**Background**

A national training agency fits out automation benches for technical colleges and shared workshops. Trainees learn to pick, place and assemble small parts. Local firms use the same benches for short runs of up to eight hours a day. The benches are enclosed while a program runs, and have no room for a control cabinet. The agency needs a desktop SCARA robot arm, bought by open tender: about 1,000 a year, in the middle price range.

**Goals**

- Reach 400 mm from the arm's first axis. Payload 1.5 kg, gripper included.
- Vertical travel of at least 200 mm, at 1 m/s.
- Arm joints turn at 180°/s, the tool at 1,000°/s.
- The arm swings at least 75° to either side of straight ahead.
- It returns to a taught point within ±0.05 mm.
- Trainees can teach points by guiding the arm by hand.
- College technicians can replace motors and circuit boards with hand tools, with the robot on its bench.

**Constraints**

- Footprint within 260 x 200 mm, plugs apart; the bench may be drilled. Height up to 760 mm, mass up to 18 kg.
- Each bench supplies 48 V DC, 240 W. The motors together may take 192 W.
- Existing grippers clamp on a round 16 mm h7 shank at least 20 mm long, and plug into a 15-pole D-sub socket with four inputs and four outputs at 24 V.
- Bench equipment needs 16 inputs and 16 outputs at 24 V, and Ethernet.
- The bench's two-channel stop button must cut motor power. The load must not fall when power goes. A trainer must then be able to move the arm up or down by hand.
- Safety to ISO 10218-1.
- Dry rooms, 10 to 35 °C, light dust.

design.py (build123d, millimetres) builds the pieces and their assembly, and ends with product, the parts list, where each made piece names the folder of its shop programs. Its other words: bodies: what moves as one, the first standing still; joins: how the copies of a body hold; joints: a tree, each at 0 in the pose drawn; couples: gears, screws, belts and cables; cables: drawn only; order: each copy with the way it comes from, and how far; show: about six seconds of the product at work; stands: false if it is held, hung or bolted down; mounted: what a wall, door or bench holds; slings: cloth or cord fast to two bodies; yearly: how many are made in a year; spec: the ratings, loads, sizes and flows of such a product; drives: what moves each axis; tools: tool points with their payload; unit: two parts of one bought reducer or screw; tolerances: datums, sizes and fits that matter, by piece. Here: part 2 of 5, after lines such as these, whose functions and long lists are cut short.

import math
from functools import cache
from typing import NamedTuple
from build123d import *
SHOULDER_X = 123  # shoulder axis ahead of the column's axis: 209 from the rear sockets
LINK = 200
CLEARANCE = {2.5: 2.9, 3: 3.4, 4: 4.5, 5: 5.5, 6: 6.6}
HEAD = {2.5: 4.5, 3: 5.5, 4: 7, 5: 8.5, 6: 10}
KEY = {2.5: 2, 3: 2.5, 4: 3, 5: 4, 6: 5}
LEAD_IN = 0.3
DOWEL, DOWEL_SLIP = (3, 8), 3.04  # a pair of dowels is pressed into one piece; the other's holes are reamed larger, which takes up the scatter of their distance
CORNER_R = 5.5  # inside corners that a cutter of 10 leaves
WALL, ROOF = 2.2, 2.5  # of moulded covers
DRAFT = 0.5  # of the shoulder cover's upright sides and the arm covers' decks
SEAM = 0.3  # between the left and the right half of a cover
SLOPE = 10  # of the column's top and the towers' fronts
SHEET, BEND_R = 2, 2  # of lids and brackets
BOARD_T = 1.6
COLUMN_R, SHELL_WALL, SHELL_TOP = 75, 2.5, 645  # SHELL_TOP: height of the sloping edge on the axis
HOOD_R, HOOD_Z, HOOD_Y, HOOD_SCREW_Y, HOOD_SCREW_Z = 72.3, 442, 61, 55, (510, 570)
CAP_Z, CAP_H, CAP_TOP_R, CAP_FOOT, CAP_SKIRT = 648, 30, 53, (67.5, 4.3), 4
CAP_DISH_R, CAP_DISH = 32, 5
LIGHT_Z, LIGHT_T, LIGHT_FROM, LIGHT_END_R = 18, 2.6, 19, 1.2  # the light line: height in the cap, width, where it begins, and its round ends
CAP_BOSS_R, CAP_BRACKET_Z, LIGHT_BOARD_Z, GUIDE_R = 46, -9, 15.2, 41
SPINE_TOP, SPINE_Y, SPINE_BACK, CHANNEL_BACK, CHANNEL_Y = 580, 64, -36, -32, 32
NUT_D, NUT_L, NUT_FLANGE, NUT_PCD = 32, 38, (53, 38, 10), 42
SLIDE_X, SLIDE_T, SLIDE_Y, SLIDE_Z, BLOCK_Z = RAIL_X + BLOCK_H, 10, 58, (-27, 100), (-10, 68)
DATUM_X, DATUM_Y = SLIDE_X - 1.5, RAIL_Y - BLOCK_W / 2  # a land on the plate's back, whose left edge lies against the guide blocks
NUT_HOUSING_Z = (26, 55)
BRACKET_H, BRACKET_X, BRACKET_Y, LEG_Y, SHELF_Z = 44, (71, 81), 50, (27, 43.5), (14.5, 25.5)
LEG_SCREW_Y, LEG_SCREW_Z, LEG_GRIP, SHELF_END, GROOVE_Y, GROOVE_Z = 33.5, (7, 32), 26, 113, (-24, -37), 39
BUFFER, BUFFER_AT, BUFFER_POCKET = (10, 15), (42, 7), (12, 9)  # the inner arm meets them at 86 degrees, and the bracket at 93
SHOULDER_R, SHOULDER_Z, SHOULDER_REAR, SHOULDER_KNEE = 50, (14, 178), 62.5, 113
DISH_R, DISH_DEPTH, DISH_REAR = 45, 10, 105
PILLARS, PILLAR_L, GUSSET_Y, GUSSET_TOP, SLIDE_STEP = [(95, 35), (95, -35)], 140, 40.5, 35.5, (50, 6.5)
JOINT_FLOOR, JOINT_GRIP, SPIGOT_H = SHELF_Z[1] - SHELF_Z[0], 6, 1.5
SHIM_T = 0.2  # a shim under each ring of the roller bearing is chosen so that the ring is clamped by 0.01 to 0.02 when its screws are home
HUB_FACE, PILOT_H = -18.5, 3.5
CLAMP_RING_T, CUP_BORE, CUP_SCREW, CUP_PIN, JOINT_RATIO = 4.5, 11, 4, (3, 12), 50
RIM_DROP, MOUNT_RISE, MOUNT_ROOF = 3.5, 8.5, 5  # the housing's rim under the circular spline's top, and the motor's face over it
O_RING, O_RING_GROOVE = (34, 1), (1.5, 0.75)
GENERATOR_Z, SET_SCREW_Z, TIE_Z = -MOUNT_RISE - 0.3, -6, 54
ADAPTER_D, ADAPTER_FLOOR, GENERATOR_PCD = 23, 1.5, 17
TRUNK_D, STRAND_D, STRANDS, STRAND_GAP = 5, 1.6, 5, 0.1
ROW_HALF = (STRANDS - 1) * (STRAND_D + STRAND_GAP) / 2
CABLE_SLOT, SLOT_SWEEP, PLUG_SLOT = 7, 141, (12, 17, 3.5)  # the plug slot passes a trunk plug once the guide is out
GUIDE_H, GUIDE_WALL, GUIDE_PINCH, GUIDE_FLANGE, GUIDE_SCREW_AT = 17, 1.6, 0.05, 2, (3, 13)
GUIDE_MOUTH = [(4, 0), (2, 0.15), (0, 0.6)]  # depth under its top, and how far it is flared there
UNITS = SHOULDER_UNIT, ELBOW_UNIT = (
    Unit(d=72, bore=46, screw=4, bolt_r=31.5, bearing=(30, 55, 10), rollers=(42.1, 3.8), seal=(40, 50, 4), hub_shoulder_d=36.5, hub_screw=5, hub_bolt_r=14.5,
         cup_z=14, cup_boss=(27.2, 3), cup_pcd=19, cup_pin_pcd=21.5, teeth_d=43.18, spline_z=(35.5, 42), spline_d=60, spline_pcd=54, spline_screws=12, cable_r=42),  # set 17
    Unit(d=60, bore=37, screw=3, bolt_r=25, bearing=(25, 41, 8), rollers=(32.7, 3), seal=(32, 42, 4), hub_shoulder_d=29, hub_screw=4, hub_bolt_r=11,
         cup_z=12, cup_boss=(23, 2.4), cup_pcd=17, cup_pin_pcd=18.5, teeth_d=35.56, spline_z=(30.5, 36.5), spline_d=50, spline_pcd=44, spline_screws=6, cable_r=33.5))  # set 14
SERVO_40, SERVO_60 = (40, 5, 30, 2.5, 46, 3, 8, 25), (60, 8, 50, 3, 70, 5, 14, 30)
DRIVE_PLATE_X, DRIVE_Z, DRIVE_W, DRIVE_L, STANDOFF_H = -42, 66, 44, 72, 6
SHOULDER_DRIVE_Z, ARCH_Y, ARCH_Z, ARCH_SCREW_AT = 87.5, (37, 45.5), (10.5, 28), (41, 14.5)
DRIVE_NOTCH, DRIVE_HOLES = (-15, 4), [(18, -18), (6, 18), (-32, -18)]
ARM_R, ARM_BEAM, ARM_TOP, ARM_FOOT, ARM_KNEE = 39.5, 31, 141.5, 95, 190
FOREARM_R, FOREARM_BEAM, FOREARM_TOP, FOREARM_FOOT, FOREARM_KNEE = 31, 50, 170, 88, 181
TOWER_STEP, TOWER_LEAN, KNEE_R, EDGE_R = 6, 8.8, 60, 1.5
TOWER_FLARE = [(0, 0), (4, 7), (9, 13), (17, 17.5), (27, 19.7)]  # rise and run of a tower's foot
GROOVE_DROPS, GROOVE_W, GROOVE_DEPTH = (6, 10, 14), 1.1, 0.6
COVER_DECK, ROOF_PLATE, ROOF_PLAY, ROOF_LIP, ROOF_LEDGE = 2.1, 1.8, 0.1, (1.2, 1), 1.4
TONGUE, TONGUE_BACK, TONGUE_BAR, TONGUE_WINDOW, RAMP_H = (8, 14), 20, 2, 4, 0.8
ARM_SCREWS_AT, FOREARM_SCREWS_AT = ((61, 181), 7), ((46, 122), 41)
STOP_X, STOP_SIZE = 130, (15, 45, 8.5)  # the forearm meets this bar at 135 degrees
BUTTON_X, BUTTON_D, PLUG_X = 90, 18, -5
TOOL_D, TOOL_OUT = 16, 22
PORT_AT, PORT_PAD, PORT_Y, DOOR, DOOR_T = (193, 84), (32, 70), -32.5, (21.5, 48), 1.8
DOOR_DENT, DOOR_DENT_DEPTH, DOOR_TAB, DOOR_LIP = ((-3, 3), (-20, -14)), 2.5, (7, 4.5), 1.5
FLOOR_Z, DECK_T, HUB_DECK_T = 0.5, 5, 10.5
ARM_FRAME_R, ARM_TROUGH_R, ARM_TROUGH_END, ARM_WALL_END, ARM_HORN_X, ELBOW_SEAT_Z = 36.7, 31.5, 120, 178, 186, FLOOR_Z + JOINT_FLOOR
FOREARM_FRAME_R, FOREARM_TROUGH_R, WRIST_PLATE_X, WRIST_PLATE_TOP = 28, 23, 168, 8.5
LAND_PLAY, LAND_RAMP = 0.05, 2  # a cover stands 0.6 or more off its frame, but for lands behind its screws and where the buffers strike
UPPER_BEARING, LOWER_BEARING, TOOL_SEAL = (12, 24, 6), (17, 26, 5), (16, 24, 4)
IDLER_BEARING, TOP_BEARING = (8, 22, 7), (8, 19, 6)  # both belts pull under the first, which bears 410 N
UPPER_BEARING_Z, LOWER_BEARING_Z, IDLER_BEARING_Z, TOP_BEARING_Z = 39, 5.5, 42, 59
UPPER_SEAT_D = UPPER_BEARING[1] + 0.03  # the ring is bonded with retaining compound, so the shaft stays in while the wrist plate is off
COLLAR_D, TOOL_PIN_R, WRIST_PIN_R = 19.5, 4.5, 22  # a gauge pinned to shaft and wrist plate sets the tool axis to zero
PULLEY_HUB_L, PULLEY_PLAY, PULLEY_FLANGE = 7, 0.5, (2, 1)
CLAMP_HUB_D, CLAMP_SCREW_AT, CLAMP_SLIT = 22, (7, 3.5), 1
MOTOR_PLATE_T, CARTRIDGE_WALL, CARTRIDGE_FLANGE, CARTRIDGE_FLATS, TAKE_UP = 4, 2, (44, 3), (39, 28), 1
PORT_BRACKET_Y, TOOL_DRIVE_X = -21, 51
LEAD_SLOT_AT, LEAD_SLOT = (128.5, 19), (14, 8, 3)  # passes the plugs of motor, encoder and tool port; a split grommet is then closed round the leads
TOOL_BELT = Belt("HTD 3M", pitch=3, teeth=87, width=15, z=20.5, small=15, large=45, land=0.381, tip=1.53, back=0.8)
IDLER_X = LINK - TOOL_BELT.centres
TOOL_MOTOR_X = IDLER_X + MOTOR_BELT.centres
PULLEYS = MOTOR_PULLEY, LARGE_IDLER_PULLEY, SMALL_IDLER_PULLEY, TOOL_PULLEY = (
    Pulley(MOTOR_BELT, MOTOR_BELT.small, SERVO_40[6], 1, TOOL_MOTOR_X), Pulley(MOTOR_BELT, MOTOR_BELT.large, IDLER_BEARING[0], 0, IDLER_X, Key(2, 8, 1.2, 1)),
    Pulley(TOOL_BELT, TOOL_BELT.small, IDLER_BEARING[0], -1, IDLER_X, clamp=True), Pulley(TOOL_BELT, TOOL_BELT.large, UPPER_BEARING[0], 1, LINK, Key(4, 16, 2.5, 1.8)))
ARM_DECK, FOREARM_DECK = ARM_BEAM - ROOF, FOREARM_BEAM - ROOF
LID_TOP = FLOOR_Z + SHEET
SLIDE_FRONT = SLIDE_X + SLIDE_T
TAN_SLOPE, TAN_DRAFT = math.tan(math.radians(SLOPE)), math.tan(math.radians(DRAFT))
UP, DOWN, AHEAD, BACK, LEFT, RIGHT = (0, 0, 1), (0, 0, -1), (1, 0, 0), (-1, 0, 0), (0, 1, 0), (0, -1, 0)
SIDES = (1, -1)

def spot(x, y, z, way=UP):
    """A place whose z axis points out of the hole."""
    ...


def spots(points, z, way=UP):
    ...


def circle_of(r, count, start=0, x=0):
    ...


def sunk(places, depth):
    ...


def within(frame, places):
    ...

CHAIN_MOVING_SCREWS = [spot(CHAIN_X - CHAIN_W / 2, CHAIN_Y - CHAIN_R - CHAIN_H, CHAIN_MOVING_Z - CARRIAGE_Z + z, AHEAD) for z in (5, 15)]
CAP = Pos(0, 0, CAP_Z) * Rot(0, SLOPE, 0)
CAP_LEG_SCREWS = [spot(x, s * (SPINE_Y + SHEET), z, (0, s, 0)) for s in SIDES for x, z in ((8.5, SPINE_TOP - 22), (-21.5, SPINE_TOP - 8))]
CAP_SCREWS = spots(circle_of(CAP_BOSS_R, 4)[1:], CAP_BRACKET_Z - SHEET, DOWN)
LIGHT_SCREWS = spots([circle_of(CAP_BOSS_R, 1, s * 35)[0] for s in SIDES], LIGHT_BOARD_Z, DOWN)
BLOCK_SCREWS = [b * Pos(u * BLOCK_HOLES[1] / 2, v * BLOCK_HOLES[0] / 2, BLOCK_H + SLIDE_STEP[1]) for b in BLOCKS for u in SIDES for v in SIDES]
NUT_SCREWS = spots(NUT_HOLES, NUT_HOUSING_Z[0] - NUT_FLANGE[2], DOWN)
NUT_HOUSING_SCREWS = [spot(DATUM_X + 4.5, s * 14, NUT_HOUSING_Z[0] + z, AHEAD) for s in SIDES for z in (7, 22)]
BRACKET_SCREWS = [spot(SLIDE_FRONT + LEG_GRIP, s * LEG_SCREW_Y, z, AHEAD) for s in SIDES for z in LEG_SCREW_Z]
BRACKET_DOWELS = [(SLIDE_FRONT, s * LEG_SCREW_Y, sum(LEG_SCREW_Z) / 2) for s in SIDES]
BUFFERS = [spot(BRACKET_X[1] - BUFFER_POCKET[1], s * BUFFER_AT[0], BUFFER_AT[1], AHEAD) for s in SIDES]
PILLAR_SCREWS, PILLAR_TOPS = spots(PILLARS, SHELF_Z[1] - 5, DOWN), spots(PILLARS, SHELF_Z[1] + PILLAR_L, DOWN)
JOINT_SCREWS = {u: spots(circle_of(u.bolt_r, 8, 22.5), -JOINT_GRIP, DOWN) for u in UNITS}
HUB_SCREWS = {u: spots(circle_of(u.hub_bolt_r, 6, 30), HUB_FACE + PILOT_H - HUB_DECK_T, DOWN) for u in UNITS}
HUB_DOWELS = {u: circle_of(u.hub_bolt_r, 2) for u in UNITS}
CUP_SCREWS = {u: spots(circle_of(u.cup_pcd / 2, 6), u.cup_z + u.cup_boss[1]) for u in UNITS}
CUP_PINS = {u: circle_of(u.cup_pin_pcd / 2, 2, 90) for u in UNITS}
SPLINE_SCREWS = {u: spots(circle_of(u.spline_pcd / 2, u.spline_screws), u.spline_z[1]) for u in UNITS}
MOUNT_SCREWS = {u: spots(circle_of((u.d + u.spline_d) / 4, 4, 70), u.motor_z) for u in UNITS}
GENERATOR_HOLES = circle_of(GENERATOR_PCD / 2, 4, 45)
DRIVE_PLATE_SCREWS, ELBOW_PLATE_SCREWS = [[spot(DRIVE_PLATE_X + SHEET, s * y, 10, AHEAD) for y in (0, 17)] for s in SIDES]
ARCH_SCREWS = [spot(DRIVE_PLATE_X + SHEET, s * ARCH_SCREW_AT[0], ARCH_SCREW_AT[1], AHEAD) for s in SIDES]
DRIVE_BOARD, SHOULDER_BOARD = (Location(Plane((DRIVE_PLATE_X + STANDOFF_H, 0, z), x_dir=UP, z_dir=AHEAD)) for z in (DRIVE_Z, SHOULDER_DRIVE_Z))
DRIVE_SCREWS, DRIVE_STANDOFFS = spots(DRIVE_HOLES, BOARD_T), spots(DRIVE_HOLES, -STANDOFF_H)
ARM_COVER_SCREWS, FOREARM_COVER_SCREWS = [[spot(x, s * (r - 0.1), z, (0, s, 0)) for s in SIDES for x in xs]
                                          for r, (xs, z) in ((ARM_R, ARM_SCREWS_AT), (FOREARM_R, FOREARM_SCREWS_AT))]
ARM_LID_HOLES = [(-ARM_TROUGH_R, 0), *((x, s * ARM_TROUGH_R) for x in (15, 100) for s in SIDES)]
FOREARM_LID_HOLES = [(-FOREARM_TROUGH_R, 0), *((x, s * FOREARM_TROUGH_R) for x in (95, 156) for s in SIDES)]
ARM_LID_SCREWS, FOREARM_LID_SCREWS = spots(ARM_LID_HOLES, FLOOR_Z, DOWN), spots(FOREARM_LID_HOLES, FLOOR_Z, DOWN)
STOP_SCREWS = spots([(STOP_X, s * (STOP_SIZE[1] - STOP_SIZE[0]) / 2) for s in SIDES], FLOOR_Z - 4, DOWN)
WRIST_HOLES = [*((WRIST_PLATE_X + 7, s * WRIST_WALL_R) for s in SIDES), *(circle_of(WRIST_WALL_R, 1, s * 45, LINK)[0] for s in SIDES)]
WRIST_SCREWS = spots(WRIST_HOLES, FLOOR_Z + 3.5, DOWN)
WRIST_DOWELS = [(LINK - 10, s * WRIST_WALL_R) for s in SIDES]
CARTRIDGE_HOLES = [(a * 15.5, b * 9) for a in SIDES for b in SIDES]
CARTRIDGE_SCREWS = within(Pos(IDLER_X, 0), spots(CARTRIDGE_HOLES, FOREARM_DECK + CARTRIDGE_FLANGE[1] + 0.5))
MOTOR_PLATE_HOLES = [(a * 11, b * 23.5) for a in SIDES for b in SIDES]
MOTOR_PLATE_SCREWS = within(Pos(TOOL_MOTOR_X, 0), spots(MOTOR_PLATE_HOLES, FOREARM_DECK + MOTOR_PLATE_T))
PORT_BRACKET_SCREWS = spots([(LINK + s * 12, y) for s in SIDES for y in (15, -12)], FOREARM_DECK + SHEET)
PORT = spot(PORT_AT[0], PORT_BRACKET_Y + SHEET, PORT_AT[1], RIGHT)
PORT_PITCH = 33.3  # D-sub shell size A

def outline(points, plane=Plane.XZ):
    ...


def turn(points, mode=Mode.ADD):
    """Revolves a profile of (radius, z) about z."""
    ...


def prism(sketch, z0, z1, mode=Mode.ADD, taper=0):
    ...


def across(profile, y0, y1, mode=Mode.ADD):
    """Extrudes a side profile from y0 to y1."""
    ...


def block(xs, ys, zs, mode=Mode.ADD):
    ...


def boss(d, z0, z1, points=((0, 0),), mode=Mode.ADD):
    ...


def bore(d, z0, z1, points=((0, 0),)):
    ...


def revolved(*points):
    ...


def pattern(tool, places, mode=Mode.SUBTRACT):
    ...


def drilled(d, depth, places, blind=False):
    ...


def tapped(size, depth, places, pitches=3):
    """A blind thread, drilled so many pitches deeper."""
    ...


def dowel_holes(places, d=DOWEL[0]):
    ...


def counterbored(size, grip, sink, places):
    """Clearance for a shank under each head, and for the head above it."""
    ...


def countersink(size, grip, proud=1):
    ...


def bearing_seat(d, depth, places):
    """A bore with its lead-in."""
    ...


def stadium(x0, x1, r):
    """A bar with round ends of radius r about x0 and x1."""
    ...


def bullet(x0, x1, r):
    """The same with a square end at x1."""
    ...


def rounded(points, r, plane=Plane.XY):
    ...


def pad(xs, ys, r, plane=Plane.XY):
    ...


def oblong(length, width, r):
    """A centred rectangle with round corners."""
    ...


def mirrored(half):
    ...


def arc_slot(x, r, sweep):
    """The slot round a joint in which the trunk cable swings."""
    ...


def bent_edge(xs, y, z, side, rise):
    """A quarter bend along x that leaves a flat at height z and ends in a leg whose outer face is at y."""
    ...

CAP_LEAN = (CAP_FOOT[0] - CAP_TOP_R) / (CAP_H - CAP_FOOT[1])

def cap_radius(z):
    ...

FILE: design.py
def cap_outside(low=-CAP_SKIRT):
    with BuildPart() as outside:
        turn([(0, low), (HOOD_R - 0.9, low), (HOOD_R - 1, 0.7), CAP_FOOT, (CAP_TOP_R, CAP_H), (CAP_DISH_R, CAP_H), (CAP_DISH_R - CAP_DISH, CAP_H - CAP_DISH), (0, CAP_H - CAP_DISH)])
    return outside.part


def cap_room():
    side, roof = SHELL_WALL * math.hypot(1, CAP_LEAN), CAP_H - SHELL_WALL
    with BuildPart() as room:
        turn([(0, CAP_BRACKET_Z), (HOOD_R - 3.2, CAP_BRACKET_Z), (HOOD_R - 3.5, -0.5), (cap_radius(2.8) - side, 2.8), (cap_radius(roof) - side, roof),
              (CAP_DISH_R + 1, roof), (CAP_DISH_R - CAP_DISH + 1, roof - CAP_DISH), (0, roof - CAP_DISH)])
    return room.part


def cap_bosses():
    """Bosses for the bracket's and the light board's screws."""
    with BuildPart() as bosses:
        for places, low in ((CAP_SCREWS, CAP_BRACKET_Z), (LIGHT_SCREWS, LIGHT_Z + LIGHT_T / 2)):
            high = CAP_H - 1
            pilot = min(low + 12, CAP_H - 1.2)
            pattern(revolved((1.2, low), (2.9, low), (2.9 + (high - low) * 0.01, high), (0, high), (0, pilot), (1.15, pilot)), [Pos(p.position.X, p.position.Y) for p in places], Mode.ADD)
    return bosses.part


def light_slit(play=0):
    with BuildPart() as slit:
        across(pad((LIGHT_FROM + play, 2 * HOOD_R), (LIGHT_Z - LIGHT_T / 2 + play, LIGHT_Z + LIGHT_T / 2), LIGHT_END_R, Plane.XZ), -HOOD_R, HOOD_R)
    return slit.part


def make_cap():
    with BuildPart() as cap:
        add(cap_outside())
        add([cap_room(), light_slit()], mode=Mode.SUBTRACT)
        add(cap_bosses())
        bore(2.3, CAP_H - SHELL_WALL - 0.1, CAP_H - 1.2, [(p.position.X, p.position.Y) for p in LIGHT_SCREWS])
    return cap.part


def make_light_guide():  # slides into the cap's slit; the lamps shine into its inner edge
    low, top = LIGHT_BOARD_Z + BOARD_T, LIGHT_Z + LIGHT_T / 2
    holes = [(p.position.X, p.position.Y) for p in LIGHT_SCREWS]
    with BuildPart() as guide:
        turn([(GUIDE_R, low), (cap_radius(low), low), (cap_radius(top), top), (GUIDE_R, top)])
        add(light_slit(0.1), mode=Mode.INTERSECT)
        bore(3.2, 0, top, holes)
    return guide.part


def make_light_board():
    with BuildPart() as board:
        prism(rounded(mirrored([(31, 10), (20, 27), (35, 43), (53, 14)])[::-1], 2), 0, BOARD_T)
        bore(3.2, 0, BOARD_T, [(p.position.X, p.position.Y) for p in LIGHT_SCREWS])
    return board.part


CAP_BRACKET_X, CAP_WINDOW, CAP_LEG_END = (-12.5, 29), ((-38, 36), (-34, 34)), -93
CAP_BRACKET_PLAN = mirrored([(-54, 18), (-42, 50), (CAP_BRACKET_X[0], SPINE_Y - BEND_R), (CAP_BRACKET_X[1], SPINE_Y - BEND_R), (46, 36)])[::-1]


def make_cap_bracket():  # a yoke round the lift motor, whose legs are screwed to the spine's sides
    knee = CAP_BRACKET_Z - SHEET - BEND_R
    with BuildPart() as bracket:
        prism(outline(CAP_BRACKET_PLAN, Plane.XY), CAP_BRACKET_Z - SHEET, CAP_BRACKET_Z)
        prism(pad(*CAP_WINDOW, 4), knee, 0, Mode.SUBTRACT)
        for s in SIDES:
            bent_edge(CAP_BRACKET_X, s * (SPINE_Y + SHEET), CAP_BRACKET_Z, s, -1)
            block(CAP_BRACKET_X, (s * SPINE_Y, s * (SPINE_Y + SHEET)), (CAP_LEG_END, knee))
        drilled(CLEARANCE[3], SHEET, CAP_SCREWS + within(CAP.inverse(), CAP_LEG_SCREWS))
    return bracket.part


# ---------------------------------------------------------------- carriage
JOINT_ON_CARRIAGE, JOINT_ON_ARM = Pos(SHOULDER_X, 0, SHELF_Z[1]), Pos(LINK, 0, ELBOW_SEAT_Z)
ARM_UNDER_JOINT, FOREARM_UNDER_JOINT = Pos(0, 0, ARM_DECK - PILOT_H - HUB_FACE), Pos(0, 0, FOREARM_DECK - PILOT_H - HUB_FACE)

def make_carriage_plate():
    with BuildPart() as plate:
        extrude(pad((-SLIDE_Y - 1, SLIDE_Y + 1), SLIDE_Z, 5, Plane.YZ.offset(SLIDE_X)), amount=SLIDE_T, dir=AHEAD)
        for s in SIDES:  # thinner at the edges, where it passes the upper cover
            block((SLIDE_X + SLIDE_STEP[1], SLIDE_FRONT), (s * SLIDE_STEP[0], s * (SLIDE_Y + 1)), SLIDE_Z, Mode.SUBTRACT)
        block((DATUM_X, SLIDE_X), (0.5 - DATUM_Y, DATUM_Y), SLIDE_Z)
        counterbored(3, SLIDE_STEP[1], 4, BLOCK_SCREWS)
        counterbored(5, 4.5, SLIDE_T, NUT_HOUSING_SCREWS)
        drilled(5, SLIDE_T, sunk(BRACKET_SCREWS, LEG_GRIP))
        dowel_holes([spot(*at, AHEAD) for at in BRACKET_DOWELS])
        drilled(3, SLIDE_T, [spot(SLIDE_FRONT, screw.position.Y, screw.position.Z, AHEAD) for screw in CHAIN_MOVING_SCREWS])
    return plate.part


def make_nut_housing():
    low, top = NUT_HOUSING_Z
    with BuildPart() as housing:
        prism(pad((CHANNEL_BACK + 1.5, DATUM_X), (-25, 25), 2), low, top)
        bearing_seat(NUT_D, top - low, [spot(0, 0, low, DOWN)])
        tapped(4, 10, sunk(NUT_SCREWS, NUT_FLANGE[2]))
        tapped(5, 9, sunk(NUT_HOUSING_SCREWS, 4.5))
    return housing.part


def joint_seat(unit, frame):
    """Where a joint unit stands on a link: a spigot that clamps its bearing's outer ring, the seal's bore, screws from below, and a hole for the zeroing pin."""
    r, top = unit.bearing[1] / 2 - 0.02, SPIGOT_H - SHIM_T
    pattern(revolved((0, 0), (r, 0), (r, top - LEAD_IN), (r - LEAD_IN, top), (0, top)), [frame], Mode.ADD)
    drilled(unit.bore, JOINT_FLOOR + top, [frame * spot(0, 0, top)])
    bearing_seat(unit.seal[1], unit.seal[2] + 0.5, [frame * spot(0, 0, -JOINT_FLOOR, DOWN)])
    counterbored(unit.screw, JOINT_GRIP, JOINT_FLOOR - JOINT_GRIP, within(frame, JOINT_SCREWS[unit]))
    dowel_holes([frame * spot(unit.bolt_r, 0, -JOINT_FLOOR, DOWN)])


def hub_seat(unit, deck):
    """Where a link hangs under a joint's hub: a pilot recess, two dowels, six screws, the trunk guide's slot and screws, and the hole through which the zeroing pin is set."""
    bearing_seat(unit.seal[0], PILOT_H, [spot(0, 0, deck)])
    bore(CLEARANCE[unit.hub_screw], deck - HUB_DECK_T, deck, [(p.position.X, p.position.Y) for p in HUB_SCREWS[unit]])
    dowel_holes(spots(HUB_DOWELS[unit], deck - PILOT_H), DOWEL_SLIP)
    prism(Pos(unit.cable_r, 0) * oblong(*PLUG_SLOT), deck - DECK_T, deck, Mode.SUBTRACT)
    bore(2.5, deck - DECK_T, deck, [(unit.cable_r + s * GUIDE_SCREW_AT[0], s * GUIDE_SCREW_AT[1]) for s in SIDES])
    bore(DOWEL[0], deck - HUB_DECK_T, deck, [(unit.bolt_r, 0)])


def make_shoulder_bracket():
    shelf_r, (inner, outer) = SHOULDER_R - WALL - 0.8, LEG_Y
    with BuildPart() as bracket:
        with BuildSketch() as fork:  # two legs pass the slot strip and meet in a bar ahead of it
            Polygon(*mirrored([(BRACKET_X[0], inner), (SLIDE_FRONT, inner), (SLIDE_FRONT, outer), (SHOULDER_REAR, outer), (SHOULDER_REAR + 3.5, BRACKET_Y), (BRACKET_X[1], BRACKET_Y)])[::-1], align=None)
            fillet([v for v in fork.vertices() if abs(abs(v.Y) - inner) < 0.01 and v.X > SLIDE_FRONT + 1 or abs(v.X - SHOULDER_REAR) < 0.01], CORNER_R)
        extrude(fork.sketch, amount=BRACKET_H, dir=UP)
        with BuildSketch() as shelf:  # the trunk cable swings round its front
            with Locations((BRACKET_X[1], 0)):
                Rectangle(SHELF_END - BRACKET_X[1], 2 * shelf_r, align=(Align.MIN, Align.CENTER))
            with Locations((SHOULDER_X, 0)):
                Circle(SHOULDER_UNIT.d / 2 + 0.5)
            fillet([v for v in shelf.vertices() if abs(v.X - SHELF_END) < 0.01 and abs(v.Y) < shelf_r - 1], CORNER_R)
        prism(shelf.sketch, *SHELF_Z)
        bore(2 * CORNER_R, 0, BRACKET_H, [(BRACKET_X[1], s * (shelf_r + CORNER_R)) for s in SIDES])  # a round where the shelf meets the bar
        for s in SIDES:  # gussets
            block((BRACKET_X[1], SHELF_END), (s * (GUSSET_Y - CORNER_R), s * shelf_r), (SHELF_Z[1], GUSSET_TOP))
        prism(pad((BRACKET_X[1], SHOULDER_X), (-GUSSET_Y, GUSSET_Y), CORNER_R), SHELF_Z[1], GUSSET_TOP, Mode.SUBTRACT)
        joint_seat(SHOULDER_UNIT, JOINT_ON_CARRIAGE)
        block((SLIDE_FRONT, BRACKET_X[1]), GROOVE_Y, (GROOVE_Z, BRACKET_H), Mode.SUBTRACT)  # the trunk cable's groove
        counterbored(5, LEG_GRIP, BRACKET_X[1] + CORNER_R - SLIDE_FRONT - LEG_GRIP, BRACKET_SCREWS)
        dowel_holes([spot(*at, BACK) for at in BRACKET_DOWELS], DOWEL_SLIP)
        drilled(*BUFFER_POCKET, sunk(BUFFERS, -BUFFER_POCKET[1]))
        tapped(4, 7, BUFFERS)
        counterbored(3, 5, JOINT_FLOOR - 5, PILLAR_SCREWS)
        tapped(3, 7, sunk(within(JOINT_ON_CARRIAGE, ARCH_SCREWS), SHEET))
    return bracket.part


def roof_line(top, knee, deep=200, x0=-60, x1=260):
    """Side profile of a band under a tower's roof, which is level up to the knee and then falls toward the nose."""
    upper = [(x1, top - (x1 - knee) * TAN_SLOPE), (knee, top), (x0, top)]
    with BuildSketch(Plane.XZ) as band:
        Polygon(*upper, *((x, z - deep) for x, z in upper[::-1]), align=None)
        fillet([v for v in band.vertices() if abs(v.X - knee) < 0.01], KNEE_R)
    return band.sketch


def round_roof(body, top):
    edges = [e for face in body.faces() if face.center().Z > top - 12 and face.normal_at().Z > 0.9 for e in face.edges()]
    fillet([e for e in edges if edges.count(e) == 1], EDGE_R)


def groove_cutter(top, knee, inner, x0):
    """Three grooves that follow a tower's roof, cut down to the body inner."""
    with BuildPart() as cutter:
        for drop in GROOVE_DROPS:
            across(roof_line(top - drop, knee, GROOVE_W, x0), -60, 60)
        add(inner, mode=Mode.SUBTRACT)
    return cutter.part


def shoulder_plan(inset, z):
    inset += (z - SHOULDER_Z[0]) * TAN_DRAFT
    r = SHOULDER_R - inset
    with BuildSketch(Plane.XY.offset(z)) as plan:
        with Locations((SHOULDER_X, 0)):
            Circle(r)
            Rectangle(SHOULDER_X - SHOULDER_REAR - inset, 2 * r, align=(Align.MAX, Align.CENTER))
        Circle(HOOD_R + 1.5 + inset, mode=Mode.SUBTRACT)
        chamfer([v for v in plan.vertices() if v.X < SHOULDER_X - 1 and abs(v.Y) > r - 0.01], 3 - 0.5 * inset)
    return plan.sketch


def shoulder_body(inset, roof, low=SHOULDER_Z[0]):
    with BuildPart() as body:
        loft([shoulder_plan(inset, z) for z in (low, SHOULDER_Z[1] + 1)], ruled=True)
        across(roof_line(SHOULDER_Z[1] - roof, SHOULDER_KNEE), -60, 60, Mode.INTERSECT)
        if not inset:
            round_roof(body, SHOULDER_Z[1])
    return body.part


def shoulder_dish(grown=0):
    """The hollow in the shoulder's roof."""
    rim, floor = DISH_R - 1.5 + 1.15 * grown, -DISH_DEPTH - grown
    rear = DISH_REAR - SHOULDER_X - 1.1 * grown
    with BuildPart() as dish:
        turn([(0, floor), (rim + 0.6 * floor, floor), (rim + 0.6, 1), (0, 1)])
        across(outline([(rear - 0.45, 1), (rear - 0.45 * floor, floor), (60, floor), (60, 1)]), -60, 60, Mode.INTERSECT)
    return Pos(SHOULDER_X, 0, SHOULDER_Z[1] - (SHOULDER_X - SHOULDER_KNEE) * TAN_SLOPE) * Rot(0, SLOPE, 0) * dish.part


@cache
def shoulder_outside():
    with BuildPart() as grooves:
        add(groove_cutter(SHOULDER_Z[1], SHOULDER_KNEE, shoulder_body(GROOVE_DEPTH, -1), SHOULDER_REAR + 5))
        block((0, BRACKET_X[1]), (-LEG_Y[1], LEG_Y[1]), SHOULDER_Z, Mode.SUBTRACT)
    with BuildPart() as outside:
        add(shoulder_body(0, 0))
        add([shoulder_dish(), grooves.part], mode=Mode.SUBTRACT)
    return outside.part


@cache
def shoulder_room():
    """The cover's hollow, less two bosses for the pillars' inserts."""
    low = SHELF_Z[1] + PILLAR_L
    with BuildPart() as room:
        add(shoulder_body(WALL, ROOF, SHOULDER_Z[0] - 1))
        add(shoulder_dish(ROOF), mode=Mode.SUBTRACT)
        pattern(revolved((2, low), (3.6, low), (3.75, SHOULDER_Z[1]), (0, SHOULDER_Z[1]), (0, low + 9), (2, low + 9)), spots(PILLARS, 0))
    return room.part


def shoulder_notch():
    with BuildPart() as notch:
        across(outline([(50, 0), (BRACKET_X[1] + 0.7, 0), (BRACKET_X[1] + 0.2, BRACKET_H + 0.3), (50, BRACKET_H + 0.3)]), -60, 60)
    return notch.part


def make_shoulder_cover():
    with BuildPart() as cover:
        add(shoulder_outside())
        add(shoulder_room(), mode=Mode.SUBTRACT)
        add(shoulder_notch(), mode=Mode.SUBTRACT)
    return cover.part


# ---------------------------------------------------------------- shoulder and elbow units
def joint_housing(unit):
    r, seat, shelf, ring = unit.d / 2, unit.bearing[1] / 2, SPIGOT_H + unit.bearing[2], unit.spline_d / 2
    floor, top = unit.spline_z[0], unit.spline_z[1] - RIM_DROP
    with BuildPart() as housing:
        turn([(seat + LEAD_IN, 0), (r - 0.5, 0), (r, 0.5), (r, top - 0.5), (r - 0.5, top), (ring + LEAD_IN, top), (ring, top - LEAD_IN), (ring, floor),
              (unit.bore / 2, floor), (unit.bore / 2, shelf), (seat, shelf), (seat, LEAD_IN)])
        tapped(unit.screw, 2 * unit.screw + 2, sunk(JOINT_SCREWS[unit], JOINT_GRIP))
        tapped(3, 8, sunk(SPLINE_SCREWS[unit], unit.spline_z[1] - floor))
        tapped(2.5, 6, sunk(MOUNT_SCREWS[unit], unit.motor_z - top))
    return housing.part


def motor_mount(unit):
    """A cup that centres on the circular spline and stands on the housing's rim; it comes off with motor and wave generator."""
    r, low, top, ring, pilot = unit.d / 2, unit.spline_z[1] - RIM_DROP, unit.motor_z, unit.spline_d / 2, SERVO_40[2] / 2
    width, depth = O_RING_GROOVE
    with BuildPart() as mount:
        turn([(ring + LEAD_IN, low), (r - 0.5, low), (r, low + 0.5), (r, top - 0.5), (r - 0.5, top), (pilot + LEAD_IN, top), (pilot, top - LEAD_IN),
              (pilot, top - MOUNT_ROOF), (ring, top - MOUNT_ROOF), (ring, low + LEAD_IN)])
        add(sleeve(sum(O_RING) - width, sum(O_RING) + width, depth, top - depth), mode=Mode.SUBTRACT)
        drilled(CLEARANCE[2.5], top - low, MOUNT_SCREWS[unit])
        drilled(3, MOUNT_ROOF, spots(circle_of(SERVO_40[4] / 2, 4, 45), top))
    return mount.part


def output_hub(unit):
    land, seat, top, shoulder = unit.seal[0] / 2 - 0.01, unit.bearing[0] / 2 + 0.005, unit.hub_top, unit.hub_shoulder_d / 2
    with BuildPart() as hub:
        turn([(0, HUB_FACE), (land - 0.5, HUB_FACE), (land, HUB_FACE + 1), (land, 0), (shoulder, 0), (shoulder, SPIGOT_H - SHIM_T), (seat, SPIGOT_H - SHIM_T),
              (seat, top - LEAD_IN), (seat - LEAD_IN, top), (0, top)])
        tapped(unit.hub_screw, 2 * unit.hub_screw + 0.5, sunk(HUB_SCREWS[unit], HUB_DECK_T - PILOT_H))
        dowel_holes(spots(HUB_DOWELS[unit], HUB_FACE, DOWN))
        tapped(CUP_SCREW, 8.5, sunk(CUP_SCREWS[unit], unit.cup_z + unit.cup_boss[1] - top))
        drilled(CUP_PIN[0], CUP_PIN[1] / 2, spots(CUP_PINS[unit], top), blind=True)
    return hub.part


def clamp_ring(unit):
    """Lies flat on the hub inside the bearing's inner ring, holds that by its lip, and centres the flexspline; from quenched and tempered bar. Two pins key cup, ring and hub."""
    top, low, lip = unit.cup_z, unit.cup_z - CLAMP_RING_T, SPIGOT_H + unit.bearing[2]
    body, shoulder, face, pilot, tip = unit.bearing[0] / 2 - 0.01, unit.hub_shoulder_d / 2, unit.cup_boss[0] / 2, CUP_BORE / 2 - 0.015, top + unit.cup_boss[1]
    with BuildPart() as ring:
        turn([(0, low), (body - LEAD_IN, low), (body, low + LEAD_IN), (body, lip), (shoulder, lip), (shoulder, lip + 2), (face, lip + 2),
              (face, top), (pilot, top), (pilot, tip - LEAD_IN), (pilot - LEAD_IN, tip), (0, tip)])
        drilled(CLEARANCE[CUP_SCREW], CLAMP_RING_T, sunk(CUP_SCREWS[unit], unit.cup_boss[1]))
        bore(CUP_PIN[0], low, top, CUP_PINS[unit])
    return ring.part


def make_shoulder_joint_housing():
    return joint_housing(SHOULDER_UNIT)


def make_shoulder_motor_mount():
    return motor_mount(SHOULDER_UNIT)


def make_shoulder_output_hub():
    return output_hub(SHOULDER_UNIT)


def make_shoulder_clamp_ring():
    return clamp_ring(SHOULDER_UNIT)


def make_joint_housing():  # of the elbow, as are the next three
    return joint_housing(ELBOW_UNIT)


def make_motor_mount():
    return motor_mount(ELBOW_UNIT)


def make_output_hub():
    return output_hub(ELBOW_UNIT)


def make_clamp_ring():
    return clamp_ring(ELBOW_UNIT)


def make_generator_adapter():  # a screw draws its floor against the end of the motor's shaft, which sets the wave generator's depth; a set screw bears on the flat
    bore_r, pilot, r, top, floor = SERVO_40[6] / 2, CUP_BORE / 2 - 0.01, ADAPTER_D / 2, -SERVO_40[3] - 0.5, -SERVO_40[7]
    low = floor - ADAPTER_FLOOR
    with BuildPart() as adapter:
        turn([(CLEARANCE[3] / 2, low), (pilot - ADAPTER_FLOOR, low), (pilot, floor), (pilot, GENERATOR_Z), (r, GENERATOR_Z), (r, top - LEAD_IN), (r - LEAD_IN, top),
              (bore_r + LEAD_IN, top), (bore_r, top - LEAD_IN), (bore_r, floor), (CLEARANCE[3] / 2, floor)])
        drilled(3, top - GENERATOR_Z, spots(GENERATOR_HOLES, GENERATOR_Z, DOWN))
        drilled(3, r - 2, [spot(0, r, SET_SCREW_Z, LEFT)])
    return adapter.part


def strand_row(r):
    """All that lies within r of the row of strands, which runs along y."""
    return Rot(0, 0, 90) * stadium(-ROW_HALF, ROW_HALF, r)


@cache
def make_trunk_guide():  # one of two equal halves, which the plug slot presses onto the strands; the link's deck lies under z = 0
    r, low, half, (x, y) = STRAND_D / 2 - GUIDE_PINCH, -DECK_T - GUIDE_FLANGE, PLUG_SLOT[0] / 2 - 0.2, GUIDE_SCREW_AT
    with BuildPart() as guide:
        prism(strand_row(r + GUIDE_WALL), low, GUIDE_H)
        prism(oblong(PLUG_SLOT[0], PLUG_SLOT[1] - 0.2, PLUG_SLOT[2]), -GUIDE_WALL, 0)
        prism(pad((-half, half), (-PLUG_SLOT[1] / 2 - 1.5, y + 3.5), 1.5), low, -DECK_T)
        prism(Pos(x, y) * stadium(0, half, CLEARANCE[2.5] / 2), low, -DECK_T, Mode.SUBTRACT)
        prism(strand_row(r), low, GUIDE_H, Mode.SUBTRACT)
        loft([Pos(0, 0, GUIDE_H - depth) * strand_row(r + flare) for depth, flare in GUIDE_MOUTH], mode=Mode.SUBTRACT)
        split(bisect_by=Plane.YZ)
    return guide.part


def drive_plate(edge, screws, board):
    """Holds a servo drive upright."""
    with BuildPart() as plate:
        extrude(rounded(edge, 3, Plane.YZ.offset(DRIVE_PLATE_X)), amount=SHEET, dir=AHEAD)
        drilled(CLEARANCE[3], SHEET, screws)
        drilled(4.2, SHEET, sunk(within(board, DRIVE_STANDOFFS), -SHEET))
    return plate.part


DRIVE_PLATE_Y, DRIVE_PLATE_HALF = DRIVE_W / 2 + 2, DRIVE_L / 2 + 2


def make_drive_plate():
    low, high = DRIVE_Z - DRIVE_PLATE_HALF, DRIVE_Z + DRIVE_PLATE_HALF
    return drive_plate([(-6, 3), (DRIVE_PLATE_Y, 3), (DRIVE_PLATE_Y, high), (-DRIVE_PLATE_Y, high), (-DRIVE_PLATE_Y, low), (-6, low - 14)], DRIVE_PLATE_SCREWS, DRIVE_BOARD)


def make_shoulder_drive_plate():  # an arch over the trunk cable, whose screws lie beside the housing: it lifts out with its drive
    (inner, outer), (foot, crown) = ARCH_Y, ARCH_Z
    half = [(inner, crown), (inner, foot), (outer, foot), (outer, crown + 8), (DRIVE_PLATE_Y, SHOULDER_DRIVE_Z - DRIVE_PLATE_HALF), (DRIVE_PLATE_Y, SHOULDER_DRIVE_Z + DRIVE_PLATE_HALF)]
    return drive_plate([*half, *((-y, z) for y, z in half[::-1])], ARCH_SCREWS, SHOULDER_BOARD)


def make_servo_drive():
    x, y = DRIVE_L / 2, DRIVE_W / 2
    with BuildPart() as board:
        prism(rounded([(-x, -y), (x, -y), (x, y), (DRIVE_NOTCH[0], y), DRIVE_NOTCH, (-x, DRIVE_NOTCH[1])], 1), 0, BOARD_T)
        bore(3.2, 0, BOARD_T, DRIVE_HOLES)
    return board.part


# ---------------------------------------------------------------- arms
ARM_SKIN = (ARM_R, ARM_BEAM, ARM_TOP, ARM_FOOT, ARM_KNEE)
FOREARM_SKIN = (FOREARM_R, FOREARM_BEAM, FOREARM_TOP, FOREARM_FOOT, FOREARM_KNEE)
TAN_LEAN = math.tan(math.radians(TOWER_LEAN))
LEDGE_DROP = ROOF_LIP[1] + ROOF_PLAY + ROOF_PLATE  # from a tower's top to the ledge that its roof lies on


def link_body(skin, side=0, roof=0, low=0):
    """A link's beam and its tower, which flares out of a low step and leans forward. With side and roof: the room inside."""
    radius, beam, top, foot, knee = skin
    rows, deck = [(beam + TOWER_STEP + rise, foot + run) for rise, run in TOWER_FLARE], beam
    if side:
        slopes, deck = [math.atan2(b[1] - a[1], b[0] - a[0]) for a, b in zip(rows, rows[2:])], beam - COVER_DECK
        rows = [(rows[0][0] - 0.7 * side, foot + side), *((z - side * math.sin(a), x + side * math.cos(a)) for (z, x), a in zip(rows[1:], slopes)), (rows[-1][0], rows[-1][1] + side)]

    def section(z, rear):
        r = radius - side + 0.1
        return Pos(0, 0, z) * bullet(rear + r, LINK + 2 * radius, r)

    wide, eaves = 2 * radius, deck - 2 * radius * TAN_DRAFT
    with BuildPart() as body:
        loft([section(eaves - 1, rows[0][1]), section(*rows[0])], ruled=True)
        loft([section(*row) for row in rows])
        loft([section(*rows[-1]), section(top + 2, rows[-1][1] + (top + 2 - rows[-1][0]) * TAN_LEAN)], ruled=True)
        extrude(outline([(-wide, low - 1), (wide, low - 1), (wide, eaves), (0, deck), (-wide, eaves)], Plane.YZ.offset(-wide)), amount=LINK + 3 * wide, dir=AHEAD)
        prism(stadium(0, LINK, radius - side), low, top + 4, Mode.INTERSECT)
        across(roof_line(top - roof, knee), -60, 60, Mode.INTERSECT)
        if not side:
            round_roof(body, top)
    return body.part


def roof_slab(skin, inset, drop, thickness):
    """A layer under a tower's top, inset from its sides."""
    radius, beam, top, foot, knee = skin
    rise, run = TOWER_FLARE[-1]
    rear = foot + run + (top - LEDGE_DROP - beam - TOWER_STEP - rise) * TAN_LEAN
    with BuildPart() as slab:
        prism(stadium(rear + radius, LINK, radius - inset), beam, top + 5)
        across(roof_line(top - drop, knee, thickness), -60, 60, Mode.INTERSECT)
    return slab.part


@cache
def link_room(skin, unit):
    """A cover's hollow, with the roof's groove and opening, and holes for the hub, the trunk guide and the zeroing pin."""
    low, top = skin[1] - ROOF - 1, skin[1] + 1
    with BuildPart() as room:
        add(link_body(skin, WALL, LEDGE_DROP + ROOF_LEDGE, -1))
        add([roof_slab(skin, WALL, ROOF_LIP[1], ROOF_PLAY + ROOF_PLATE), roof_slab(skin, WALL + ROOF_LIP[0], -1, LEDGE_DROP + ROOF_LEDGE + 2)])
        boss(unit.seal[0] + 3, low, top)
        prism(Pos(unit.cable_r, 0) * oblong(*PLUG_SLOT), low, top)
        prism(stadium(unit.bolt_r, unit.cable_r, 2.5), low, top)
    return room.part


def tongue_tip(skin, side):
    """The middle of a tongue's free end on its upper face; y points to its root."""
    radius, _, top, _, knee = skin
    return Pos(knee - TONGUE_BACK, side * (radius - WALL - TONGUE[1]), top - LEDGE_DROP) * Rot(0, 0, 90 - 90 * side)


def tongue_window(height):
    with BuildPart() as window:
        block((-TONGUE_WINDOW / 2, TONGUE_WINDOW / 2), (TONGUE_BAR, TONGUE_BAR + TONGUE_WINDOW), (-ROOF_LEDGE, height))
    return window.part


@cache
def link_cover(skin, unit):
    """Both halves as one."""
    with BuildPart() as tongue:
        with BuildSketch(Plane.XZ.offset(-TONGUE[1])):
            Rectangle(TONGUE[0], ROOF_LEDGE, align=(Align.CENTER, Align.MAX))
        extrude(amount=TONGUE[1], taper=DRAFT)
        add(tongue_window(0), mode=Mode.SUBTRACT)
    with BuildPart() as cover:
        add(link_body(skin))
        add(groove_cutter(skin[2], skin[4], link_body(skin, GROOVE_DEPTH, -1), skin[3]), mode=Mode.SUBTRACT)
        add(link_room(skin, unit), mode=Mode.SUBTRACT)
        pattern(tongue.part, [tongue_tip(skin, s) for s in SIDES], Mode.ADD)
    return cover.part


def cover_half(skin, unit, screws, side):
    with BuildPart() as half:
        add(link_cover(skin, unit))
        split(bisect_by=Plane((0, side * SEAM / 2, 0), z_dir=(0, side, 0)))
        pattern(countersink(2.5, WALL + 0.5), screws)
    return half.part


def tower_roof(skin):
    """Its ramps lead the tongues in at 20 degrees, and let them go at 50."""
    crest = TONGUE_BAR + ROOF_PLAY + RAMP_H / math.tan(math.radians(50))
    with BuildPart() as ramp:
        extrude(outline([(TONGUE_BAR + ROOF_PLAY, 0), (crest, -RAMP_H), (crest + RAMP_H / math.tan(math.radians(20)), 0)], Plane.YZ), amount=TONGUE_WINDOW / 2 - 0.3, both=True)
    with BuildPart() as roof:
        add(roof_slab(skin, WALL + 2 * ROOF_PLAY, LEDGE_DROP - ROOF_PLATE, ROOF_PLATE))
        pattern(ramp.part, [tongue_tip(skin, s) for s in SIDES], Mode.ADD)
    return roof.part


def make_left_arm_cover():
    return cover_half(ARM_SKIN, SHOULDER_UNIT, ARM_COVER_SCREWS, 1)


def make_right_arm_cover():
    with BuildPart() as cover:
        mirror(make_left_arm_cover(), Plane.XZ)
    return cover.part


def make_arm_roof():
    return tower_roof(ARM_SKIN)


PORT_FACE = Plane((PORT_AT[0], PORT_Y, PORT_AT[1]), x_dir=AHEAD, z_dir=RIGHT)
PORT_THROAT, LATCH = (DOOR[0] - 3.5, DOOR[1] - 3.5), (8, 11)
DOOR_SKIRT = [(-0.2, 0), (-0.2, 2), (0.5, 2.7), (-0.4, 4.2)]  # how far it stands beyond the throat, at each depth


def port_pad():
    """The raised frame round the tool connector."""
    with BuildPart() as frame:
        with BuildSketch(PORT_FACE.shift_origin(PORT_FACE.origin - Vector(0, 0, 5.5))):
            RectangleRounded(PORT_PAD[0] - 4, PORT_PAD[1] - 4, 6)
        extrude(amount=-PORT_Y - FOREARM_R + WALL - 0.4, dir=LEFT, taper=-40)
    return frame.part


def port_window():
    with BuildPart() as window:
        with BuildSketch(PORT_FACE.offset(1)):
            RectangleRounded(*DOOR, 3)
            with Locations((0, -DOOR[1] / 2)):
                RectangleRounded(LATCH[0], 2 * LATCH[1], 1.5)
        extrude(amount=-DOOR_T - 1)
        with BuildSketch(PORT_FACE):
            RectangleRounded(*PORT_THROAT, 2)
        extrude(amount=-7)
    return window.part


def make_left_forearm_cover():
    return cover_half(FOREARM_SKIN, ELBOW_UNIT, FOREARM_COVER_SCREWS, 1)


def make_right_forearm_cover():
    with BuildPart() as cover:
        mirror(make_left_forearm_cover(), Plane.XZ)
        add(port_pad())
        add(port_window(), mode=Mode.SUBTRACT)
    return cover.part


def make_forearm_roof():
    return tower_roof(FOREARM_SKIN)

def make_port_door():  # a soft dust cap: the bead on its skirt snaps 0.5 behind the cover's wall; a finger peels it off by the lip on its tab
    w, h = DOOR

    def skirt(grown, z):
        return pad(*((-v / 2 - grown, v / 2 + grown) for v in PORT_THROAT), 2 + grown, Plane.XY.offset(z))

    with BuildPart() as door:
        with BuildSketch():
            RectangleRounded(w - 0.5, h - 0.5, 2.75)
            with Locations((0, -h / 2)):
                RectangleRounded(DOOR_TAB[0], 2 * DOOR_TAB[1], 1)
        extrude(amount=-DOOR_T)
        prism(pad((1 - DOOR_TAB[0] / 2, DOOR_TAB[0] / 2 - 1), (-h / 2 - DOOR_TAB[1], DOOR_LIP - h / 2 - DOOR_TAB[1]), 0.5), 0, DOOR_LIP)
        for near, far in zip(DOOR_SKIRT, DOOR_SKIRT[1:]):
            loft([skirt(grown, -DOOR_T - depth) for grown, depth in (near, far)], ruled=True)
        loft([skirt(-1.5, -DOOR_T), skirt(-1.4, -DOOR_T - DOOR_SKIRT[-1][1])], ruled=True, mode=Mode.SUBTRACT)
        block(*((a - 1.3, b + 1.3) for a, b in DOOR_DENT), (-DOOR_DENT_DEPTH - 1.3, -DOOR_T))  # closes the dent
        block(*DOOR_DENT, (-DOOR_DENT_DEPTH, 0), Mode.SUBTRACT)
    return door.part


def trough(end, r, bosses, corner):
    """A pocket with a round rear end, round the bosses of the lid's screws; its corners are left by a cutter."""
    with BuildSketch() as pocket:
        add(stadium(0, LINK, r - corner))
        with Locations((end + 100 - corner, 0)):
            Rectangle(200, 200, mode=Mode.SUBTRACT)
        with Locations(*bosses):
            Circle(3.5 + corner, mode=Mode.SUBTRACT)
        offset(amount=corner)
    return pocket.sketch


def cover_lands(skin, r, xs, half, low, top):
    """Ramped lands on the sides of a frame of radius r, on which the cover's wall bears."""
    y = skin[0] - WALL - LAND_PLAY
    for s in SIDES:
        for x in xs:
            prism(outline([(x - half - LAND_RAMP, s * r), (x + half + LAND_RAMP, s * r), (x + half, s * y), (x - half, s * y)][::s], Plane.XY), low, top)


def make_arm_frame():
    r, step, swing = ARM_FRAME_R, LINK + DRIVE_PLATE_X, ELBOW_UNIT.cable_r
    with BuildPart() as frame:
        with BuildSketch(Plane.XY.offset(FLOOR_Z)):
            add(stadium(0, LINK, r))
            with Locations((ARM_HORN_X + 50, 0)):
                Rectangle(100, 2 * r, mode=Mode.SUBTRACT)
            with Locations((LINK, 0)):
                Circle(swing - CABLE_SLOT / 2)
            add(arc_slot(LINK, swing, SLOT_SWEEP), mode=Mode.SUBTRACT)
        extrude(amount=ARM_DECK - FLOOR_Z)
        cover_lands(ARM_SKIN, r, ARM_SCREWS_AT[0], 3, FLOOR_Z, ELBOW_SEAT_Z)
        cover_lands(ARM_SKIN, r, [BUFFER_AT[0]], BUFFER[0] / 2 + 2, FLOOR_Z, ARM_DECK)
        block((-r, ARM_TROUGH_END), (-ARM_R, ARM_R), (0, LID_TOP), Mode.SUBTRACT)
        hollow = trough(ARM_TROUGH_END, ARM_TROUGH_R, ARM_LID_HOLES, CORNER_R)
        prism(hollow, 0, ARM_DECK - HUB_DECK_T, Mode.SUBTRACT)
        prism(pad((SHOULDER_UNIT.cable_r - 6, ARM_TROUGH_END), (-27, 27), CORNER_R), 0, ARM_DECK - DECK_T, Mode.SUBTRACT)
        prism(pad((ARM_TROUGH_END - 14, step - 5), (-27, 27), CORNER_R), ELBOW_SEAT_Z, ARM_DECK, Mode.SUBTRACT)
        prism(pad((step, LINK + 50), (-ARM_TROUGH_R, ARM_TROUGH_R), CORNER_R), ELBOW_SEAT_Z, ARM_DECK, Mode.SUBTRACT)
        block((ARM_WALL_END, LINK), (-ARM_R, ARM_R), (ELBOW_SEAT_Z, ARM_DECK), Mode.SUBTRACT)  # the strands swing past here
        joint_seat(ELBOW_UNIT, JOINT_ON_ARM)
        hub_seat(SHOULDER_UNIT, ARM_DECK)
        tapped(2.5, 7, sunk(ARM_LID_SCREWS, SHEET))
        drilled(4, JOINT_FLOOR, sunk(STOP_SCREWS, 4))
        drilled(3, 5, sunk(within(JOINT_ON_ARM, ELBOW_PLATE_SCREWS), SHEET))
        drilled(2.5, 8 + WALL, ARM_COVER_SCREWS)
    return frame.part


def make_arm_lid():
    with BuildPart() as lid:
        prism(bullet(0, ARM_TROUGH_END - 0.2, ARM_FRAME_R), FLOOR_Z, LID_TOP)
        bore(12.2, 0, LID_TOP, [(BUTTON_X, 0)])
        pattern(countersink(2.5, SHEET), ARM_LID_SCREWS)
    return lid.part


def make_elbow_stop():
    width, length, high = STOP_SIZE
    with BuildPart() as stop:
        with BuildSketch(Plane.XY.offset(FLOOR_Z)):
            with Locations((STOP_X, 0)):
                SlotOverall(length, width, rotation=90)
        extrude(amount=-high)
        counterbored(4, 4, high - 4, STOP_SCREWS)
    return stop.part


def make_forearm_frame():
    r, under = FOREARM_FRAME_R, FOREARM_DECK - DECK_T
    ceiling = FOREARM_DECK - HUB_DECK_T
    with BuildPart() as frame:
        prism(stadium(0, LINK, r), LID_TOP, FOREARM_DECK)
        cover_lands(FOREARM_SKIN, r, FOREARM_SCREWS_AT[0], 3, LID_TOP, FOREARM_DECK)
        block((WRIST_PLATE_X, LINK + r), (-r, r), (0, WRIST_PLATE_TOP), Mode.SUBTRACT)
        hollow = trough(LINK + r, FOREARM_TROUGH_R, FOREARM_LID_HOLES, CORNER_R)
        prism(hollow, 0, ceiling, Mode.SUBTRACT)
        prism(hollow & pad((ELBOW_UNIT.cable_r - 6, 148), (-FOREARM_TROUGH_R, FOREARM_TROUGH_R), CORNER_R), 0, under, Mode.SUBTRACT)
        prism(stadium(IDLER_X, TOOL_MOTOR_X + 2, 15), 0, under, Mode.SUBTRACT)
        hub_seat(ELBOW_UNIT, FOREARM_DECK)
        bore(IDLER_BEARING[1] + 2 * (CARTRIDGE_WALL + TAKE_UP) + 1, under, FOREARM_DECK, [(IDLER_X, 0)])
        bore(22, under, FOREARM_DECK, [(TOOL_MOTOR_X, 0)])
        bore(21, 0, FOREARM_DECK, [(LINK, 0)])
        bearing_seat(UPPER_SEAT_D, UPPER_BEARING_Z + UPPER_BEARING[2] - ceiling, [spot(LINK, 0, ceiling, DOWN)])
        for s in SIDES:  # the leads of motor and tool port pass here
            prism(Pos(LEAD_SLOT_AT[0], s * LEAD_SLOT_AT[1]) * oblong(*LEAD_SLOT), under, FOREARM_DECK, Mode.SUBTRACT)
        drilled(3, DECK_T, sunk(CARTRIDGE_SCREWS, CARTRIDGE_FLANGE[1] + 0.5))
        tapped(3, 7, sunk(MOTOR_PLATE_SCREWS, MOTOR_PLATE_T))
        drilled(3, HUB_DECK_T, sunk(PORT_BRACKET_SCREWS, SHEET))
        tapped(2.5, 7, sunk(FOREARM_LID_SCREWS, SHEET))
        tapped(3, 8, spots(WRIST_HOLES, WRIST_PLATE_TOP, DOWN))
        dowel_holes(spots(WRIST_DOWELS, WRIST_PLATE_TOP, DOWN))
        drilled(2.5, 8 + WALL, FOREARM_COVER_SCREWS)
        keys = [(IDLER_X, LARGE_IDLER_PULLEY.screw_z), (IDLER_X + CLAMP_SCREW_AT[0], SMALL_IDLER_PULLEY.screw_z), (LINK, TOOL_PULLEY.screw_z)]
        drilled(5, FOREARM_R - FOREARM_TROUGH_R + 1, [spot(x, FOREARM_R, z, LEFT) for x, z in keys])  # a key reaches the pulleys' screws
    return frame.part


TOOL_DRIVE = Pos(TOOL_DRIVE_X, 0, FLOOR_Z + STANDOFF_H) * Rot(0, 0, 180)


def make_forearm_lid():
    with BuildPart() as lid:
        prism(bullet(0, WRIST_PLATE_X - 0.2, FOREARM_FRAME_R), FLOOR_Z, LID_TOP)
        bore(10, 0, LID_TOP, [(PLUG_X, 0)])
        drilled(4.2, SHEET, sunk(within(TOOL_DRIVE, DRIVE_STANDOFFS), -SHEET))
        pattern(countersink(2.5, SHEET), FOREARM_LID_SCREWS)
    return lid.part


def make_wrist_plate():  # holds the tool shaft's lower bearing and its seal; it comes off over the shaft's end to free the belt
    top = LOWER_BEARING_Z + LOWER_BEARING[2]
    with BuildPart() as plate:
        with BuildSketch(Plane.XY.offset(FLOOR_Z)):
            with Locations((LINK, 0)):
                Circle(FOREARM_FRAME_R)
                Rectangle(LINK - WRIST_PLATE_X - 0.2, 2 * FOREARM_FRAME_R, align=(Align.MAX, Align.CENTER))
        extrude(amount=WRIST_PLATE_TOP - FLOOR_Z)
        boss(LOWER_BEARING[1] + 8, WRIST_PLATE_TOP, top, [(LINK, 0)])
        bore(TOOL_SEAL[1] - 2, 0, top, [(LINK, 0)])
        bearing_seat(TOOL_SEAL[1], TOOL_SEAL[2], [spot(LINK, 0, FLOOR_Z, DOWN)])
        bearing_seat(*LOWER_BEARING[1:], [spot(LINK, 0, top)])
        for (x, y), heading in zip(WRIST_HOLES, (90, -90, 45, -45)):  # the heads lie in notches
            prism(Pos(x, y) * Rot(0, 0, heading) * stadium(0, 10, 3.6), FLOOR_Z, WRIST_SCREWS[0].position.Z, Mode.SUBTRACT)
        drilled(CLEARANCE[3], 5, WRIST_SCREWS)
        dowel_holes(spots(WRIST_DOWELS, WRIST_PLATE_TOP), DOWEL_SLIP)
        dowel_holes([spot(LINK - WRIST_PIN_R, 0, FLOOR_Z, DOWN)])  # for the zeroing gauge
    return plate.part


@cache
def parallel_key(key):
    with BuildPart() as bar:
        with BuildSketch():
            SlotOverall(key.length, key.size)
        extrude(amount=key.size)
    return bar.part


def keyseat(pulley):
    pattern(parallel_key(pulley.key), [pulley.key_place])


COLLAR_Z = (LOWER_BEARING_Z + LOWER_BEARING[2], TOOL_BELT.z - TOOL_PULLEY.half)
TOOL_SHAFT_TOP = UPPER_BEARING_Z + UPPER_BEARING[2] + 1


def make_tool_shaft():  # tools clamp on its 16 h7 end and are clocked by the pin hole there
    r, lower, upper, collar, top = TOOL_D / 2, LOWER_BEARING[0] / 2, UPPER_BEARING[0] / 2, COLLAR_D / 2, TOOL_SHAFT_TOP
    with BuildPart() as shaft:
        turn([(0, -TOOL_OUT), (r - 0.8, -TOOL_OUT), (r, 0.8 - TOOL_OUT), (r, LOWER_BEARING_Z - 0.5), (lower, LOWER_BEARING_Z), (lower, COLLAR_Z[0]), (collar, COLLAR_Z[0]),
              (collar, COLLAR_Z[1]), (upper, COLLAR_Z[1]), (upper, top - 0.8), (upper - 0.8, top), (0, top)])
        keyseat(TOOL_PULLEY)
        dowel_holes([spot(TOOL_PIN_R, 0, -TOOL_OUT, DOWN)])
    return shaft.part


def make_idler_shaft():
    r, low, head = IDLER_BEARING[0] / 2, SMALL_IDLER_PULLEY.screw_z - PULLEY_HUB_L / 2, TOP_BEARING_Z + TOP_BEARING[2]
    with BuildPart() as shaft:
        turn([(0, low), (r - 0.5, low), (r, low + 0.5), (r, head), (r + 1, head), (r + 1, head + 2), (0, head + 2)])
        keyseat(LARGE_IDLER_PULLEY)
    return shaft.part


def make_idler_cartridge():  # slides on its wide screw holes to tension the tool belt
    lower, upper = (bearing[1] / 2 for bearing in (IDLER_BEARING, TOP_BEARING))
    low, shoulder, top, tight = IDLER_BEARING_Z - 0.5, IDLER_BEARING_Z + IDLER_BEARING[2], TOP_BEARING_Z + TOP_BEARING[2], 0.006
    flange, face, spigot, neck = CARTRIDGE_FLANGE[0] / 2, FOREARM_DECK + CARTRIDGE_FLANGE[1], lower + CARTRIDGE_WALL, upper + CARTRIDGE_WALL
    with BuildPart() as cartridge:
        turn([(lower + LEAD_IN, low), (spigot, low), (spigot, FOREARM_DECK), (flange, FOREARM_DECK), (flange, face), (neck + 1, face), (neck, face + 1), (neck, top - 1), (neck - 1, top),
              (upper + LEAD_IN, top), (upper - tight, top - LEAD_IN), (upper - tight, TOP_BEARING_Z), (upper - 1, TOP_BEARING_Z), (upper - 1, shoulder),
              (lower - tight, shoulder), (lower - tight, low + LEAD_IN)])
        block(*((-size / 2, size / 2) for size in CARTRIDGE_FLATS), (low, top), Mode.INTERSECT)
        bore(3 + 2 * TAKE_UP, FOREARM_DECK, face, CARTRIDGE_HOLES)
    return cartridge.part


def make_motor_plate():  # slides in its slots to tension the motor belt
    with BuildPart() as plate:
        with BuildSketch():
            RectangleRounded(SERVO_40[0] + 1, 2 * FOREARM_FRAME_R - 0.4, 3)
            Circle(SERVO_40[2] / 2 + 0.1, mode=Mode.SUBTRACT)
            with Locations(*MOTOR_PLATE_HOLES):
                SlotOverall(3 + 4 * TAKE_UP, CLEARANCE[3], mode=Mode.SUBTRACT)
        extrude(amount=MOTOR_PLATE_T)
        bore(3, 0, MOTOR_PLATE_T, circle_of(SERVO_40[4] / 2, 4, 45))
    return plate.part


PORT_BRACKET_X, PORT_BRACKET_TOP, PORT_FOOT_Y = (LINK - 17, LINK + 17), PORT_AT[1] + 22, 20
PORT_CUTOUT = (11.4, 28.8)  # for a D-sub of shell size A, mounted from behind


def make_port_bracket():
    with BuildPart() as bracket:
        block(PORT_BRACKET_X, (PORT_BRACKET_Y + BEND_R + SHEET, PORT_FOOT_Y), (FOREARM_DECK, FOREARM_DECK + SHEET))
        bent_edge(PORT_BRACKET_X, PORT_BRACKET_Y, FOREARM_DECK, -1, 1)
        block(PORT_BRACKET_X, (PORT_BRACKET_Y, PORT_BRACKET_Y + SHEET), (FOREARM_DECK + BEND_R + SHEET, PORT_BRACKET_TOP))
        with BuildSketch(Plane(PORT)):
            RectangleRounded(*PORT_CUTOUT, 2)
            SlotCenterToCenter(PORT_PITCH, 3.2, rotation=90)
        extrude(amount=SHEET, dir=RIGHT, mode=Mode.SUBTRACT)
        drilled(CLEARANCE[3], SHEET, PORT_BRACKET_SCREWS)
    return bracket.part


def make_tool_board():  # four inputs and four outputs at 24 V, soldered to the back of the tool connector
    with BuildPart() as board:
        prism(pad((-10, 24), (-24, 24), 2), 0, BOARD_T)
    return board.part


# ---------------------------------------------------------------- standard parts
def hex_socket(key, top, depth):
    with BuildSketch(Plane.XY.offset(top)) as socket:
        RegularPolygon(key / 2, 6, major_radius=False)
    extrude(socket.sketch, amount=-depth, mode=Mode.SUBTRACT)


def shank(d, length):
    return (d / 2, 0.12 * d - length), (0.38 * d, -length), (0, -length)


@cache
def cap_screw(d, length):  # ISO 4762
    with BuildPart() as screw:
        turn([(0, d), (0.45 * HEAD[d], d), (HEAD[d] / 2, 0.9 * d), (HEAD[d] / 2, 0), (d / 2, 0), *shank(d, length)])
        hex_socket(KEY[d], d, 0.55 * d)
    return screw.part
